Owners of small workshop lathes, 250 to 380 mm swing, change tools many times in one job. With plain clamp blocks each tool must be shimmed to height again. They need a quick change tool post that takes ready-set BXA tool holders at two stations 90° apart, one for turning and one for facing and boring. One holder works at a time. Changing one must take one hand and keep its height setting.

The post sits on the compound slide and must be set at any angle. It lives in chips, oil and coolant. Each holder carries a height nut that rests on top of the post. Owners also want an M8 thread on a free side for a chip guard or indicator arm.

The maker is a machine shop working in steel, with no foundry or forge and no labour for hand fitting.

| Target or limit | Value |
| --- | --- |
| Yearly volume | 3,000 |
| Works cost | 90 euros at most |
| Holder dovetail | 60° flanks, 10.6 mm deep, 45.5 to 46 mm wide at its floor |
| Post axis to dovetail face | 41 to 42.5 mm |
| Top of post above slide | 68 to 71 mm |
| Free top for height nut | 10 mm in from each dovetail face |
| Slide's T-slot | opening 20 mm; 40 to 65 mm wide and at least 14 mm deep under lips up to 15 mm thick |
| Mounting | 1 inch spanner, up to 80 N m |
| Force on holder, 100 N hand pull | at least 3 kN, staying locked when let go |
| Hardest hand pull | 250 N, no damage |
| Swing from free to locked | 90° at most |
| Handle reach from axis | 200 mm at most |
| Cutting force | 2.5 kN down, 65 mm beside and 60 mm in front of the axis |
| Tool position after a change | within 0.03 mm |
| Mass | 5 kg at most |

The designer's answer:

### What the post has to withstand

Three loads matter. The hand locks the holder with 100 N, and sometimes pulls 250 N. The spanner puts 80 N m into the mounting. With friction of 0.12 that torque works on an arm of about 2.7 mm, so the pull is 80 / 0.0027 = 30 kN. Oiled threads give more, and I size for 37 kN. The cut presses 2.5 kN down, outside the post's foot.

### Pushing the holder off, not wedging it on

A sliding wedge could pull each holder back against the post. It would be stiffer, but it needs two long tapers ground to match and fitted by hand. The shop has no labour for that, and the cost limit would suffer.

So a piston pushes the holder outward until both 60° flanks bear. The post's dovetail is 44.6 mm wide over its sharp corners. A 45.5 mm holder seats with its floor (45.5 − 44.6) / 2 / tan 30° = 0.78 mm outside the lands, and a 46 mm one 1.21 mm. The price is that the holder rests on its flanks and the pad, clear of the lands.

### One cam for two stations

A cam for each station could lock two holders at once, but would double the cams, bores and handles. Only one holder works at a time, so one eccentric round the central stud serves both pistons.

The eccentric is 34 mm across and offset 1.1 mm, for a stroke of 2.2 mm. The pad faces travel from 41.6 to 43.8 mm from the axis, with the lands at 42. With the eccentric turned away from both stations, both pads lie 0.08 mm below the lands. With an offset of 0.9 mm and the same pads they would stand 0.06 mm proud there. From this position the handle goes one way for the first station and the other way for the second. The pad touches a 45.5 mm holder after 49° and a 46 mm one after 73°.

At friction 0.1 the cam face and journals resist on an arm of about 3.4 mm, three times the offset, so the cam holds itself. The hand pulls at 163 mm: 100 N × 163 / (3.4 + 1.1) = 3.6 kN. With the hand at 120 mm it would be 2.7 kN, too little.

### Keeping the mounting force out of the cam

If the nut bore on the handle's hub, tightening the post would lock the cam. A sleeve therefore stands inside hub and cam, with its shoulder on the body's floor. The nut bears on its collar. The tube of 24.9 by 16.5 mm has 273 mm², so 37 kN gives 135 MPa, and 236 MPa on the shoulder's 157 mm².

Hub and cam stack to 76.0 mm under a collar at 76.3 mm. With ±0.05 mm on three lengths, and 0.04 mm lost when the nut is tight, the float is 0.11 to 0.41 mm. A closer float would need hand fitting, so I accept some rattle.

### The body and what it sits on

The body is 70.5 mm square without its dovetails and 70 mm high, in 42CrMo4, hardened because holders slide over it all day. Moving both plain sides out by 10 mm would widen the foot but add 0.83 kg and break the mass limit. The foot doesn't need it. The cut tips the post with 2.5 kN × 44 mm = 110 N m, and the stud resists with about 30 kN × 44 mm = 1,320 N m, if the slide carries the whole underside.

T-slots differ, so the base plate is a soft C45 blank, 63.5 × 72 × 10 mm, which the owner mills to fit. The stud is M16 × 1.5: 37 kN on its 167 mm² gives 222 MPa. It ends 3 mm below the plate, so the foot needs 13 mm under the lips. Only 8.5 mm of full thread holds in the plate: 37 kN / (π × 16 × 8.5) = 87 MPa in shear. That is the price of a shallow foot.

### Pistons that go in from outside

A spring seat left in the body would have to be cut from inside a 38 mm bore. Instead each piston hole is a plain 20 mm, drilled and ground from outside. The plunger's head runs in it. A bronze bush pressed in behind guides the stem, seats the return spring and keeps the plunger in.

At a 250 N pull the cam pushes with 9 kN. On a 34 mm eccentric against a flat head this is line contact of about 1,000 MPa, so cam and plunger are case-hardened 16MnCr5. The pad is hardened C45, 22.5 × 34.5 mm. Its tightest spot is the 39 mm² of tenon outside the screw's counterbore: 9 kN / 39 = 230 MPa.

### The handle

The hub is 60 mm across, which leaves 12 mm of the top free at each dovetail. The handle is 16 mm bar rising at 12°. At its thread relief, 12.6 mm across, 250 N × 142.5 mm gives 181 MPa. A spigot in a 3 mm deep socket takes part of that bending off the thread. The grip is bakelite, which oil and coolant don't harm.

### How 3,000 a year are made

At this volume bar and block suit the shop better than castings or forgings.

- **Body:** milled from a sawn block, hardened, then ground. The dovetails run right through so that cutter and wheel can pass.
- **Cam and plungers:** turned, case hardened and ground. The cam's diameters fall towards its foot, so it drops in from above.
- **Hub, sleeve, stud and handle:** turned from toughened 42CrMo4. Sleeve and handle have reliefs where threads meet shoulders.
- **Nut:** turned from C45 and its hexagon milled above a small step, clear of the flange.
- **Bushes:** turned from phosphor bronze in one chucking.
- **Pads and plate:** milled from flat bar.
- **Springs:** coiled from spring wire.
- **Grip:** compression moulded, tapering both ways from its parting line.

The only bought parts are two M5 × 10 socket cap screws.

### Putting it together

The greased cam goes into the empty body and the hub onto its two unequal lugs, which fit one way only. The sleeve screws down on its shoulder with thread locker. From each pocket go in plunger, spring, bush, pad and screw. The stud is run home in the plate, the post goes over it, and nut, handle and grip follow.

### Check against the brief

- **Volume:** not shown. No piece needs hand fitting, but the machine hours for 3,000 posts must be worked out.
- **Cost:** not costed. One cam, plain piston holes and bar stock serve it, but a costing must prove the 90 euros.
- **Holders:** met; a 46 mm holder seats with the pad at 43.2 mm of its 43.8 mm.
- **One-hand change:** met; a freed holder hangs by its height nut, so the hand that turned the handle lifts it off, height kept.
- **Axis to dovetail face:** met, 42 mm.
- **Top height:** met, 70 mm.
- **Free top:** met, 12 mm.
- **T-slot:** met after milling. With 15 mm lips the stud still stands 5.7 mm above the nut.
- **Mounting:** the nut is 25.4 mm across flats, for the spanner, but 80 N m isn't yet shown to be safe. The soft plate is the weak spot, in bending and in its short thread, and milling it thinner weakens both. Its bending is 18.5 kN × 10 mm / 933 mm³ = 198 MPa if the lips bear at the slot's edges, and more if farther out; this must be settled before release.
- **Force on holder:** met at friction 0.1, with 3.6 kN at the cam and an estimated 3.5 kN at the pad; above a friction of about 0.12 it falls short, and the handle must use its spare 19 mm of reach, which serves up to about 0.14. Self-locking is to be tested with greased parts.
- **250 N pull:** to be tested. At a friction of 0.05 the cam would push with 14.6 kN, but the pad's 370 MPa stays below the 490 MPa or so at which hardened C45 yields. With its tightening the handle's relief sees about 280 MPa, and toughened 42CrMo4 bar this thin yields at 750 MPa or more. Fatigue there and the thread in the grip are the doubts, to be calculated before release.
- **Swing:** met; the pad touches after 73° at worst, leaving 17° and 0.27 mm of stroke to build the force.
- **Reach:** met, about 181 mm.
- **Cutting force:** the post doesn't tip. The cut also twists the holder on its dovetail with 2.5 kN × 65 mm = 163 N m; whether it stays seated after a 100 N pull must be worked out for flanks and pad, then tested.
- **Tool position:** to be tested; it rests on the ground flanks.
- **Mass:** met, 4.25 kg.
- **Any angle and M8 thread:** met. Easing the nut frees the post to swivel, and the thread is in a plain side.

There is no seal, only close fits and a ring of grease against chips, so the post needs stripping and greasing from time to time.

design.py (build123d, millimetres) builds the pieces and their assembly, and ends with product, the parts list, where each made piece names the folder of its shop programs. Its other words: bodies: what moves as one, the first standing still; joins: how the copies of a body hold; joints: a tree, each at 0 in the pose drawn; after: joints that move first; holds_by: the pair that keeps a setting, or hand, or load; followers: pushed along until they touch; springs: their two ends; order: each copy with the way it comes from, and how far; show: about six seconds of the product at work; stands: false if it is held, hung or bolted down; mounted: what a wall, door or bench holds; comes_out: pulls right out; part_of: the larger machine; yearly: how many are made in a year; spec: the ratings, loads, sizes and flows of such a product; tolerances: datums, sizes and fits that matter, by piece.

FILE: design.py
"""Heights count from the body's underside."""
from math import cos, radians, sin, tan

from build123d import *


# Body
BODY_H = 70
BACK = 39  # axis to the two plain sides
SHOULDER = 31.5  # axis to the faces that the dovetails stand on
EDGE = 0.7  # chamfer
STATIONS = (0, 90)  # the first dovetail looks to -y, the second to +x

# Dovetail: BXA post, for holders 45.5 wide at the floor and 10.6 deep
LAND = 42  # axis to the lands
DOVETAIL_W = 44.6  # over the sharp corners
DOVETAIL_ANGLE = 60
TIP_W = 42.6  # over the blunted tips
TIP_EDGE = 0.6
ROOT_R = 0.3  # ends below the lips of a clamped holder, which stand 0.7 above the shoulders
CENTRE_W, CENTRE_DEPTH = 27.4, 1  # relieved middle, between the lands
FLANK_SLOPE = tan(radians(90 - DOVETAIL_ANGLE))
NECK_W = DOVETAIL_W - 2 * (LAND - SHOULDER) * FLANK_SLOPE

# Stepped bore for cam and sleeve
BORE_D, BORE_STEP_Z = 38, 23
SEAT_D, FLOOR_Z = 30, 15
SLEEVE_THREAD, SLEEVE_PITCH, SLEEVE_SINK_D = 20, 1, 20.5
PLAY = 0.04  # of the ground journals

SIDE_THREAD, SIDE_PITCH, SIDE_Y, SIDE_SINK_D = 8, 1.25, -10.5, 10.5
SIDE_DEPTH = 15

PISTON_Z = 35
PAD_W, PAD_H, PAD_R = 22.5, 34.5, 5.75
PAD_GAP = 0.15
PAD_SINK_D, PAD_CBORE_D, PAD_CBORE_DEPTH = 11, 9.5, 5.5
PAD_T, PAD_HOLE_D, POCKET_FLOOR = 8.5, 5.5, 32.9
SCREW_D, SCREW_PITCH, SCREW_L, SCREW_HEAD_D, SCREW_HEAD_H, SCREW_KEY = 5, 0.8, 10, 8.5, 5, 4  # ISO 4762 M5x10

# Plunger: its head runs in a plain hole of the body, its stem in a bush that also seats the spring
HEAD_D, HEAD_T, HEAD_EDGE, NECK_R = 20, 5, 0.4, 0.5
STEM_D, STEM_END, PLUNGER_L, PLUNGER_HOLE_DEPTH = 14, 17, 18.5, 11.5
HEAD_PLAY, STEM_PLAY = 0.02, 0.07  # the bush closes by about 0.03 when it is pressed in
TENON_W, TENON_H, TENON_R = 10, 12, 3  # centres the pad, and holds the plunger while the screw is turned
MORTISE_DEPTH, TENON_PLAY = 1.3, 0.1
BUSH_L, BUSH_LAND, BUSH_EDGE, BUSH_PRESS = 9.3, 3, 0.3, 0.04  # pressed in flush with the pocket's floor
BUSH_TOL = 0.01  # each way, on its outside
SPRING_BORE_D = 17.3
SPRING_D, SPRING_WIRE, SPRING_COILS, SPRING_FREE = 16.8, 1.1, 2, 17
SPRING_SEAT = POCKET_FLOOR - BUSH_LAND  # from the axis
PAD_BACK = PLUNGER_L - MORTISE_DEPTH  # from the face of the head

# Cam
ECCENTRIC_D, THROW = 34, 1.1  # the throw is a third of the friction arm at 0.1, so the cam holds itself
ECCENTRIC_Z0, ECCENTRIC_Z1 = 24, 46
LUG_TURN = 15  # from the eccentric to the handle: most of the stroke is spent before the handle nears a holder's height stud
CAM_BORE_D, CAM_EDGE = 25.5, 0.5
GREASE_Z, GREASE_R, GREASE_DEPTH = 62, 2, 0.8  # groove round the upper journal
LUG_WIDTHS, LUG_H, LUG_R, LUG_PLAY = (12, 10), 6, 0.5, 0.2  # unequal, so that the hub fits one way only

# Hub
HUB_Z, HUB_H = 70.5, 24.5
HUB_D, HUB_BAND, HUB_TAPER, HUB_R = 60, 4.5, 15, 3
HUB_BORE_D, HUB_BORE_EDGE, HUB_RECESS_D, HUB_RECESS_DEPTH = 25, 0.5, 30, 4
SLOT_L, SLOT_DEPTH, SLOT_EDGE = 48, 6.5, 0.6
HUB_TOP_R = HUB_D / 2 - (HUB_H - HUB_BAND) * tan(radians(HUB_TAPER))

# Sleeve
SLEEVE_D, SLEEVE_BORE_D, SLEEVE_END_Z = 24.9, 16.5, 1
COLLAR_D, COLLAR_T, COLLAR_EDGE = 29, 4.5, 0.3
END_FLOAT = 0.3  # of cam and hub; the tight nut takes 0.04 of it
LENGTH_TOL = 0.05  # on each of the three lengths that set the float: of sleeve, cam and hub
DRIVE_W, DRIVE_L, DRIVE_DEPTH = 4, 26, 3  # slots for a pin spanner
COLLAR_Z = HUB_Z + HUB_H - HUB_RECESS_DEPTH + END_FLOAT

# Thread reliefs, in pitches: the length, and how far the diameter is under the thread's
RELIEF_LONG, RELIEF_UNDER = 1.6, 1.4

# Handle and grip
HANDLE_ANGLE, HANDLE_RISE = 186, 12
ECCENTRIC_ANGLE = HANDLE_ANGLE - LUG_TURN  # from +x; at 135 both pads lie below the lands
HANDLE_Z = 8  # where its axis meets the hub's, above the hub's underside
HANDLE_SEAT = 24  # along the handle from the hub's axis
SPOT_D, SOCKET_DEPTH = 17, 3  # spot face, and the socket in it that takes the handle's bending
HANDLE_D, HANDLE_L, HANDLE_EDGE = 16, 126, 0.5
SPIGOT_D, SPIGOT_L, SPIGOT_EDGE = 15.97, 3.5, 0.2
FLATS_AF, FLATS_L, FLATS_FROM, FLATS_ROLL = 14, 12, 7.5, 45
HANDLE_THREAD, HANDLE_PITCH, HANDLE_STUB, HANDLE_NECK_R = 14, 1, 9.6, 0.6
GRIP_L, GRIP_D, GRIP_END_D, GRIP_NOSE, GRIP_R, GRIP_CROWN_R = 33, 23.5, 18, 6.5, 1, 3
GRIP_THREAD, GRIP_PITCH, GRIP_STUB, GRIP_HOLE_DEPTH = 10, 1.5, 23, 25

# Stud, nut and base plate: M16x1.5
STUD_D, STUD_PITCH, STUD_L, STUD_OUT, STUD_EDGE = 16, 1.5, 146, 3, 1.2
NUT_H, NUT_AF, NUT_TURN = 16.5, 25.4, 30  # for a 1 in spanner
FLANGE_D, FLANGE_T, FLANGE_EDGE = 37.5, 6, 0.6
STEP_D, STEP_H = 29.5, 1
NUT_Z = COLLAR_Z + COLLAR_T
PLATE_W, PLATE_L, PLATE_T, PLATE_EDGE = 63.5, 72, 10, 1  # blank for the lathe's T-slot
STUD_SINK_D = 17.5
# Lengths below and above; the lower thread runs out inside the plate's, and jams there
STUD_THREADS = (STUD_OUT + PLATE_T - (STUD_SINK_D - STUD_D) / 2, 45)
CROWN = (STEP_D - NUT_AF) / 2 * tan(radians(30))  # height of the chamfer on the hexagon

BASE = PLATE_T + STUD_OUT  # underside of the body above the end of the stud
ON_END = (Align.CENTER, Align.CENTER, Align.MIN)


def cam_lift(station):
    """Distance from the axis to the head of a station's plunger."""
    return ECCENTRIC_D / 2 + THROW * cos(radians(ECCENTRIC_ANGLE - (station - 90)))


def spring_l(station):
    return SPRING_SEAT - HEAD_T - cam_lift(station)


def station_plane(station, distance):
    """A plane across a piston's axis, looking outward."""
    return Plane(Rot(Z=station) * Plane.XZ.offset(distance).location * Pos(0, PISTON_Z))


def relief_l(pitch):
    return RELIEF_LONG * pitch


def relief_d(thread, pitch):
    return thread - RELIEF_UNDER * pitch


def body_outline():
    """Corners of the body's section, anticlockwise, with sharp dovetail roots."""
    tip_y = LAND - (DOVETAIL_W - TIP_W) / 2 / FLANK_SLOPE
    half = [(NECK_W / 2, SHOULDER), (TIP_W / 2, tip_y), (TIP_W / 2, LAND - TIP_EDGE), (TIP_W / 2 - TIP_EDGE, LAND)]
    dovetail = [(-u, v) for u, v in half] + half[::-1]
    return [(-BACK, EDGE - SHOULDER), (EDGE - BACK, -SHOULDER), *[(u, -v) for u, v in dovetail],
            (SHOULDER - EDGE, -SHOULDER), (SHOULDER, EDGE - SHOULDER), *[(v, u) for u, v in dovetail],
            (SHOULDER, BACK - EDGE), (SHOULDER - EDGE, BACK), (EDGE - BACK, BACK), (-BACK, BACK - EDGE)]


def make_body():
    with BuildPart() as body:
        with BuildSketch() as section:
            Polygon(*body_outline(), align=None)
            roots = [v for v in section.vertices() if abs(min(abs(v.X), abs(v.Y)) - NECK_W / 2) < 0.01]
            fillet(roots, ROOT_R)
        extrude(amount=BODY_H)
        ends = body.edges().group_by(Axis.Z)
        chamfer(ends[0] + ends[-1], EDGE)
        with Locations((0, 0, BODY_H)):
            CounterSinkHole(BORE_D / 2, BORE_D / 2 + EDGE, BODY_H - BORE_STEP_Z, 90)
        with Locations((0, 0, BORE_STEP_Z)):
            CounterSinkHole(SEAT_D / 2, SEAT_D / 2 + EDGE, BORE_STEP_Z - FLOOR_Z, 90)
        with Locations(Plane.XY.offset(FLOOR_Z)):
            CounterSinkHole(SLEEVE_THREAD / 2, SLEEVE_SINK_D / 2, FLOOR_Z, 90)
        chamfer(body.faces().sort_by(Axis.Z)[0].inner_wires()[0].edges(), (SLEEVE_SINK_D - SLEEVE_THREAD) / 2)
        for station in STATIONS:
            with BuildSketch(station_plane(station, LAND)):
                Rectangle(CENTRE_W, BODY_H)
            extrude(amount=-CENTRE_DEPTH, mode=Mode.SUBTRACT)
            with BuildSketch(station_plane(station, LAND)):
                RectangleRounded(PAD_W + 2 * PAD_GAP, PAD_H + 2 * PAD_GAP, PAD_R + PAD_GAP)
            extrude(amount=POCKET_FLOOR - LAND, mode=Mode.SUBTRACT)
            with Locations(station_plane(station, POCKET_FLOOR)):
                CounterSinkHole(HEAD_D / 2, HEAD_D / 2 + BUSH_EDGE, POCKET_FLOOR, 90)
        with Locations(Plane((-BACK, SIDE_Y, PISTON_Z), z_dir=(-1, 0, 0))):
            CounterSinkHole(SIDE_THREAD / 2, SIDE_SINK_D / 2, SIDE_DEPTH, 90)
    return body.part


def make_cam():
    """The eccentric stands out toward +x."""
    with BuildPart() as cam:
        with Locations((0, 0, FLOOR_Z)):
            Cylinder((SEAT_D - PLAY) / 2, ECCENTRIC_Z0 - FLOOR_Z, align=ON_END)
        with Locations((THROW, 0, ECCENTRIC_Z0)):
            Cylinder(ECCENTRIC_D / 2, ECCENTRIC_Z1 - ECCENTRIC_Z0, align=ON_END)
        with Locations((0, 0, ECCENTRIC_Z1)):
            Cylinder((BORE_D - PLAY) / 2, HUB_Z + LUG_H - ECCENTRIC_Z1, align=ON_END)
        levels = cam.edges().filter_by(GeomType.CIRCLE).group_by(Axis.Z)
        chamfer([level.sort_by(SortBy.RADIUS)[-1] for level in levels], CAM_EDGE)
        with Locations((0, 0, GREASE_Z)):
            Torus(BORE_D / 2 - GREASE_DEPTH + GREASE_R, GREASE_R, mode=Mode.SUBTRACT)
        for width, side in zip(LUG_WIDTHS, (1, -1)):
            with BuildSketch(Plane.XZ.rotated((0, 0, LUG_TURN))):
                with Locations((0, HUB_Z + LUG_H)), GridLocations(width - LUG_PLAY + BORE_D, 0, 2, 1):
                    RectangleRounded(BORE_D, 2 * LUG_H, LUG_R)
            extrude(amount=-side * BORE_D, mode=Mode.SUBTRACT)
        Hole(CAM_BORE_D / 2)
    return cam.part


HANDLE_PLACE = Pos(Z=HANDLE_Z) * Rot(Y=90 - HANDLE_RISE) * Pos(Z=HANDLE_SEAT)  # on the hub


def make_hub():
    """The handle leaves toward +x."""
    with BuildPart() as hub:
        with BuildSketch(Plane.XZ) as section:
            Polygon((0, 0), (HUB_D / 2, 0), (HUB_D / 2, HUB_BAND), (HUB_TOP_R, HUB_H), (0, HUB_H), align=None)
            fillet(section.vertices().group_by(Axis.Y)[-1].sort_by(Axis.X)[-1], HUB_R)
        revolve(axis=Axis.Z)
        with Locations((0, 0, HUB_H)):
            CounterBoreHole(HUB_BORE_D / 2, HUB_RECESS_D / 2, HUB_RECESS_DEPTH)
        recess_floor = hub.faces().filter_by(Plane.XY).sort_by(Axis.Z)[1]
        chamfer(recess_floor.inner_wires()[0].edges(), HUB_BORE_EDGE)
        with BuildSketch():
            for width, side in zip(LUG_WIDTHS, (1, -1)):
                with Locations((0, side * SLOT_L / 4)):
                    SlotOverall(SLOT_L / 2, width, rotation=90)
        extrude(amount=SLOT_DEPTH, mode=Mode.SUBTRACT)
        chamfer(hub.faces().sort_by(Axis.Z)[0].inner_wires()[0].edges(), SLOT_EDGE)
        with Locations(HANDLE_PLACE * Pos(Z=SOCKET_DEPTH)):
            Cylinder(SPOT_D / 2, SPOT_D, align=ON_END, mode=Mode.SUBTRACT)
            CounterBoreHole(HANDLE_THREAD / 2, HANDLE_D / 2, SOCKET_DEPTH, HANDLE_SEAT - HUB_BORE_D / 4)
    return hub.part


def stub(thread, pitch, shoulder, end):
    """(r, z) of a threaded end, from its shoulder to its tip: relief, thread, lead-in."""
    way = 1 if end > shoulder else -1
    r, neck, start = thread / 2, relief_d(thread, pitch) / 2, shoulder + way * relief_l(pitch)
    return [(neck, shoulder), (neck, start), (r, start), (r, end - way * (r - neck)), (neck, end)]


def make_sleeve():
    with BuildPart() as sleeve:
        with BuildSketch(Plane.XZ):
            Polygon((SLEEVE_BORE_D / 2, NUT_Z), (COLLAR_D / 2, NUT_Z), (COLLAR_D / 2, COLLAR_Z),
                    (SLEEVE_D / 2, COLLAR_Z), (SLEEVE_D / 2, FLOOR_Z),
                    *stub(SLEEVE_THREAD, SLEEVE_PITCH, FLOOR_Z, SLEEVE_END_Z),
                    (SLEEVE_BORE_D / 2, SLEEVE_END_Z), align=None)
        revolve(axis=Axis.Z)
        with BuildSketch(Plane.XY.offset(NUT_Z)):
            SlotOverall(DRIVE_L, DRIVE_W)
        extrude(amount=-DRIVE_DEPTH, mode=Mode.SUBTRACT)
        chamfer(sleeve.faces().sort_by(Axis.Z)[-1].edges(), COLLAR_EDGE)
    return sleeve.part


def make_plunger():
    with BuildPart() as plunger:
        Cylinder((HEAD_D - HEAD_PLAY) / 2, HEAD_T, align=ON_END)
        Cylinder((STEM_D - STEM_PLAY) / 2, STEM_END, align=ON_END)
        foot, neck, end = plunger.edges().filter_by(GeomType.CIRCLE).group_by(Axis.Z)
        inner, outer = neck.sort_by(SortBy.RADIUS)
        chamfer([*foot, outer], HEAD_EDGE)
        fillet(inner, NECK_R)
        with BuildSketch(Plane.XY.offset(STEM_END)):
            RectangleRounded(TENON_W - TENON_PLAY, TENON_H - TENON_PLAY, TENON_R)
        extrude(amount=PLUNGER_L - STEM_END)
        with Locations((0, 0, PLUNGER_L)):
            Hole(SCREW_D / 2, PLUNGER_HOLE_DEPTH)
    return plunger.part


def make_guide_bush():
    with BuildPart() as bush:
        Cylinder((HEAD_D + BUSH_PRESS) / 2, BUSH_L, align=ON_END)
        with Locations(-Plane.XY):
            CounterBoreHole(STEM_D / 2, SPRING_BORE_D / 2, BUSH_L - BUSH_LAND)
        rim, seat, _ = bush.edges().filter_by(GeomType.CIRCLE).group_by(Axis.Z)
        chamfer([rim.sort_by(SortBy.RADIUS)[-1], seat.sort_by(SortBy.RADIUS)[0]], BUSH_EDGE)
    return bush.part


def make_pad():
    with BuildPart() as pad:
        with BuildSketch():
            RectangleRounded(PAD_W, PAD_H, PAD_R)
        extrude(amount=PAD_T)
        with BuildSketch():
            RectangleRounded(TENON_W, TENON_H, TENON_R)
        extrude(amount=MORTISE_DEPTH, mode=Mode.SUBTRACT)
        with Locations((0, 0, PAD_T)):
            CounterSinkHole(PAD_CBORE_D / 2, PAD_SINK_D / 2, PAD_CBORE_DEPTH, 90)
            Hole(PAD_HOLE_D / 2)
    return pad.part


def make_pad_screw():
    with BuildPart() as screw:
        Cylinder(SCREW_HEAD_D / 2, SCREW_HEAD_H, align=ON_END)
        with Locations((0, 0, -SCREW_L)):
            Cylinder(SCREW_D / 2, SCREW_L, align=ON_END)
        ends = screw.edges().filter_by(GeomType.CIRCLE).group_by(Axis.Z)
        chamfer(ends[0] + ends[-1], SCREW_D / 10)
        with BuildSketch(Plane.XY.offset(SCREW_HEAD_H)):
            RegularPolygon(SCREW_KEY / 2, 6, major_radius=False)
        extrude(amount=-SCREW_HEAD_H / 2, mode=Mode.SUBTRACT)
    return screw.part


def make_spring():
    with BuildPart() as spring:
        Cylinder(SPRING_D / 2, spring_l(STATIONS[0]), align=ON_END)
        Hole(SPRING_D / 2 - SPRING_WIRE)
    return spring.part


def make_stud():
    with BuildPart() as stud:
        Cylinder(STUD_D / 2, STUD_L, align=ON_END)
        chamfer(stud.edges().filter_by(GeomType.CIRCLE), STUD_EDGE)
    return stud.part


def make_flange_nut():
    with BuildPart() as nut:
        with BuildSketch(Plane.XZ) as section:
            Polygon((0, 0), (FLANGE_D / 2, 0), (FLANGE_D / 2, FLANGE_T), (STEP_D / 2, FLANGE_T),
                    (STEP_D / 2, NUT_H - CROWN), (NUT_AF / 2, NUT_H), (0, NUT_H), align=None)
            chamfer(section.vertices().group_by(Axis.X)[-1], FLANGE_EDGE)
        revolve(axis=Axis.Z)
        with BuildSketch(Plane.XY.offset(FLANGE_T + STEP_H)):
            Circle(FLANGE_D / 2)
            RegularPolygon(NUT_AF / 2, 6, major_radius=False, mode=Mode.SUBTRACT)
        extrude(amount=NUT_H, mode=Mode.SUBTRACT)
        with Locations(Plane.XY.offset(NUT_H), -Plane.XY):
            CounterSinkHole(STUD_D / 2, STUD_SINK_D / 2, NUT_H, 90)
    return nut.part


def make_base_plate():
    with BuildPart() as plate:
        Box(PLATE_W, PLATE_L, PLATE_T, align=ON_END)
        ends = plate.edges().group_by(Axis.Z)
        chamfer(ends[0] + ends[-1], PLATE_EDGE)
        with Locations(Plane.XY.offset(PLATE_T), -Plane.XY):
            CounterSinkHole(STUD_D / 2, STUD_SINK_D / 2, PLATE_T, 90)
    return plate.part


def make_handle():
    """The shoulder that seats in the hub lies at z = 0."""
    with BuildPart() as handle:
        with BuildSketch(Plane.XZ) as section:
            Polygon((0, -HANDLE_STUB), *stub(HANDLE_THREAD, HANDLE_PITCH, 0, -HANDLE_STUB)[::-1],
                    (SPIGOT_D / 2 - SPIGOT_EDGE, 0), (SPIGOT_D / 2, SPIGOT_EDGE), (SPIGOT_D / 2, SPIGOT_L),
                    (HANDLE_D / 2, SPIGOT_L + SPIGOT_EDGE), (HANDLE_D / 2, HANDLE_L),
                    *stub(GRIP_THREAD, GRIP_PITCH, HANDLE_L, HANDLE_L + GRIP_STUB),
                    (0, HANDLE_L + GRIP_STUB), align=None)
            chamfer(section.vertices().group_by(Axis.X)[-1].sort_by(Axis.Y)[-1], HANDLE_EDGE)
            neck = [v for v in section.vertices() if abs(2 * v.X - relief_d(HANDLE_THREAD, HANDLE_PITCH)) < 0.01]
            fillet(ShapeList(neck).sort_by(Axis.Y)[-2:], HANDLE_NECK_R)
        revolve(axis=Axis.Z)
        with BuildSketch(Plane.XY.offset(FLATS_FROM)):
            Circle(HANDLE_D)
            Rectangle(2 * HANDLE_D, FLATS_AF, mode=Mode.SUBTRACT)
        extrude(amount=FLATS_L, mode=Mode.SUBTRACT)
    return handle.part


def make_grip():
    with BuildPart() as grip:
        with BuildSketch(Plane.XZ) as section:
            Polygon((0, 0), (GRIP_END_D / 2, 0), (GRIP_D / 2, GRIP_L - GRIP_NOSE), (GRIP_END_D / 2, GRIP_L),
                    (0, GRIP_L), align=None)
            fillet(section.vertices().group_by(Axis.X)[1], GRIP_R)
            fillet(section.vertices().sort_by(Axis.X)[-1], GRIP_CROWN_R)
        revolve(axis=Axis.Z)
        Hole(GRIP_THREAD / 2, GRIP_HOLE_DEPTH)
    return grip.part


POST = Pos(Z=BASE)
HUB = POST * Pos(Z=HUB_Z) * Rot(Z=HANDLE_ANGLE)
HANDLE = HUB * HANDLE_PLACE


def on_piston(station, distance):
    """A place on a piston's axis, so far out from the face of its plunger's head."""
    return POST * station_plane(station, cam_lift(station) + distance).location


if __name__ == "__main__":
    plunger, spring, bush = make_plunger(), make_spring(), make_guide_bush()
    pad, pad_screw = make_pad(), make_pad_screw()
    assembly = Compound(children=[
        Pos(Z=STUD_OUT) * make_base_plate(),  # Base plate-1
        Pos() * make_stud(),  # Stud-1
        POST * make_body(),  # Body-1
        POST * Rot(Z=ECCENTRIC_ANGLE) * make_cam(),  # Cam-1
        HUB * make_hub(),  # Hub-1
        POST * make_sleeve(),  # Sleeve-1
        POST * Pos(Z=NUT_Z) * Rot(Z=NUT_TURN) * make_flange_nut(),  # Flange nut-1
        HANDLE * Rot(Z=FLATS_ROLL) * make_handle(),  # Handle-1
        HANDLE * Pos(Z=HANDLE_L) * make_grip(),  # Grip-1
        *[on_piston(s, 0) * plunger for s in STATIONS],  # Plunger
        *[on_piston(s, HEAD_T) * spring for s in STATIONS],  # Return spring
        *[POST * station_plane(s, POCKET_FLOOR - BUSH_L).location * bush for s in STATIONS],  # Guide bush
        *[on_piston(s, PAD_BACK) * pad for s in STATIONS],  # Pad
        *[on_piston(s, PAD_BACK + PAD_T - PAD_CBORE_DEPTH) * pad_screw for s in STATIONS],  # Pad screw
    ])


def thread(male, d, pitch, z0, z1):
    return {"male": male, "d": d, "pitch": pitch, "from": [0, 0, z0], "to": [0, 0, z1]}


def piston_point(station, distance):
    return list(on_piston(station, distance).position)


def outward(station):
    return [round(sin(radians(station))), -round(cos(radians(station))), 0]


def stroke(station):
    return [round(ECCENTRIC_D / 2 + way * THROW - cam_lift(station), 3) for way in (-1, 1)]


UP = [0, 0, 1]
ALONG_HANDLE = list(Plane(HANDLE).z_dir)
PISTONS = list(enumerate(STATIONS, 1))
TOOL_TIP = [65, -60, BASE + PISTON_Z]  # of a turning tool at the first station

product = {
    "name": "Piston quick change tool post BXA",
    "yearly": 3000,
    "part_of": "lathe",
    "stands": False,
    "mounted": ["Base plate-1"],  # on the lathe, the lips of the slide's T-slot lie between plate and body
    "pieces": {
        # lands, flanks and shoulders of the dovetails are ground bright after blackening
        "Body": {"folder": "body", "material": "alloy steel 42CrMo4", "finish": "blackened steel",
                 "threads": [thread(False, SLEEVE_THREAD, SLEEVE_PITCH, 0, FLOOR_Z)]},
        "Cam": {"folder": "cam", "material": "case-hardening steel 16MnCr5", "finish": "steel"},
        "Hub": {"folder": "hub", "material": "alloy steel 42CrMo4", "finish": "satin chrome",
                "threads": [{"male": False, "d": HANDLE_THREAD, "pitch": HANDLE_PITCH, "from": list(HANDLE_PLACE.position),
                             "to": list((HANDLE_PLACE * Pos(Z=-HANDLE_STUB - HANDLE_PITCH)).position)}]},
        "Sleeve": {"folder": "sleeve", "material": "alloy steel 42CrMo4", "finish": "blackened steel",
                   "threads": [thread(True, SLEEVE_THREAD, SLEEVE_PITCH, SLEEVE_END_Z, FLOOR_Z - relief_l(SLEEVE_PITCH))]},
        "Plunger": {"folder": "plunger", "material": "case-hardening steel 16MnCr5", "finish": "steel"},
        "Guide bush": {"folder": "guide_bush", "material": "phosphor bronze", "finish": "bronze"},
        "Return spring": {"folder": "return_spring", "material": "spring steel", "finish": "steel"},
        "Pad": {"folder": "pad", "material": "steel C45", "finish": "steel"},  # its sides and hole stay black
        "Pad screw": {"bought": f"ISO4762 M{SCREW_D}x{SCREW_L}", "finish": "blackened steel"},
        "Stud": {"folder": "stud", "material": "alloy steel 42CrMo4", "finish": "blackened steel",
                 "threads": [thread(True, STUD_D, STUD_PITCH, 0, STUD_THREADS[0]),
                             thread(True, STUD_D, STUD_PITCH, STUD_L - STUD_THREADS[1], STUD_L)]},
        "Flange nut": {"folder": "flange_nut", "material": "steel C45", "finish": "blackened steel",
                       "threads": [thread(False, STUD_D, STUD_PITCH, 0, NUT_H)]},
        "Base plate": {"folder": "base_plate", "material": "steel C45", "finish": "blackened steel",
                       "threads": [thread(False, STUD_D, STUD_PITCH, 0, PLATE_T)]},
        "Handle": {"folder": "handle", "material": "alloy steel 42CrMo4", "finish": "blackened steel",
                   "threads": [thread(True, HANDLE_THREAD, HANDLE_PITCH, -HANDLE_STUB, -relief_l(HANDLE_PITCH)),
                               thread(True, GRIP_THREAD, GRIP_PITCH, HANDLE_L + relief_l(GRIP_PITCH), HANDLE_L + GRIP_STUB)]},
        "Grip": {"folder": "grip", "material": "bakelite", "finish": "black plastic",
                 "threads": [thread(False, GRIP_THREAD, GRIP_PITCH, 0, GRIP_HOLE_DEPTH)]},
    },
    "tolerances": {"Guide bush": {"features": [{"at": [HEAD_D / 2, 0, BUSH_L / 2], "size": [-BUSH_TOL, BUSH_TOL]}]}},
    "bodies": {
        "base": ["Base plate-1", "Stud-1"],
        "nut": ["Flange nut-1"],
        "post": ["Body-1", "Sleeve-1", "Guide bush-1", "Guide bush-2", "Return spring-1", "Return spring-2"],
        "cam": ["Cam-1", "Hub-1", "Handle-1", "Grip-1"],
        **{f"piston {n}": [f"Plunger-{n}", f"Pad-{n}", f"Pad screw-{n}"] for n, _ in PISTONS},
    },
    "joins": [
        *[[f"Guide bush-{n}", "Body-1", "press"] for n, _ in PISTONS],
        # medium thread locker, which key and spanner undo
        *[[f"Pad screw-{n}", f"Plunger-{n}", "glue"] for n, _ in PISTONS],
        ["Sleeve-1", "Body-1", "glue"],
    ],
    "joints": [
        {"name": "nut", "type": "screw", "on": "base", "moves": "nut", "at": [0, 0, BASE + NUT_Z], "axis": UP,
         "pitch": STUD_PITCH, "range": [0, 360 * (STUD_L - BASE - NUT_Z) / STUD_PITCH], "comes_out": True,
         "holds_by": ["Flange nut-1", "Sleeve-1"]},
        # the nut presses, but it is the friction of the body on the lathe's slide that holds the angle
        {"name": "swivel", "type": "hinge", "on": "base", "moves": "post", "at": [0, 0, BASE], "axis": UP,
         "after": {"nut": 90}, "holds_by": ["Flange nut-1", "Sleeve-1"]},
        # it turns all round only while empty: a holder stops it about 50 degrees from open, where friction locks it
        {"name": "handle", "type": "hinge", "on": "post", "moves": "cam", "at": [0, 0, BASE + PISTON_Z], "axis": UP,
         "holds_by": ["Plunger-1", "Cam-1"]},
        *[{"name": f"piston {n}", "type": "slide", "on": "post", "moves": f"piston {n}", "at": piston_point(s, 0),
           "axis": outward(s), "range": stroke(s)} for n, s in PISTONS],
    ],
    "followers": [{"joint": f"piston {n}", "between": [f"Plunger-{n}", "Cam-1"], "toward": -1} for n, _ in PISTONS],
    "springs": [{"copy": f"Return spring-{n}", "from": [f"piston {n}", piston_point(s, HEAD_T)],
                 "to": ["post", piston_point(s, HEAD_T + spring_l(s))]} for n, s in PISTONS],
    "order": [
        {"group": "post", "steps": [
            {"put": ["Body-1"]},
            {"put": ["Cam-1"], "from": UP, "travel": 70},
            {"put": ["Hub-1"], "from": UP, "travel": 20},
            {"put": ["Sleeve-1"], "from": UP, "travel": 110},  # screwed down on its shoulder with 40 N m
            *[{"put": [f"{piece}-{n}"], "from": outward(s), "travel": 30}
              for n, s in PISTONS for piece in ("Plunger", "Return spring", "Guide bush", "Pad", "Pad screw")]]},
        {"put": ["Base plate-1"]},
        {"put": ["Stud-1"], "from": UP, "travel": 25},  # run home with 60 N m, by two locked nuts
        {"put": ["@post"], "from": UP, "travel": 145},
        {"put": ["Flange nut-1"], "from": UP, "travel": 45},
        {"put": ["Handle-1"], "from": ALONG_HANDLE, "travel": 35},  # tightened by its flats with 25 N m
        {"put": ["Grip-1"], "from": ALONG_HANDLE, "travel": 30},
    ],
    "show": [
        {"move": {"handle": 60}, "seconds": 0.8},
        {"move": {"handle": -150}, "seconds": 2},
        {"move": {"handle": 0}, "seconds": 1.2},
        {"move": {"nut": 180}, "seconds": 0.5},
        {"move": {"swivel": -30}, "seconds": 0.7},
        {"move": {"swivel": 0}, "seconds": 0.5},
        {"move": {"nut": 0}, "seconds": 0.5},
    ],
    "spec": {
        "size": [222, 81, STUD_L],
        "grams": 4250,
        "mates": [["Body-1", "BXA post"], ["Body-1", f"M{SIDE_THREAD}"]],
        "work": [{"drive": "handle", "by": "hand", "out": f"piston {n}", "travel": 2 * THROW, "newtons": 3000} for n, _ in PISTONS],
        "loads": [{"joint": "handle", "newtons": 250}, {"joint": "nut", "newton_metres": 80},
                  # the cut reaches the dovetail through the tool's holder
                  {"on": "Body-1", "newtons": 2500, "way": [0, 0, -1], "at": TOOL_TIP}],
    },
}
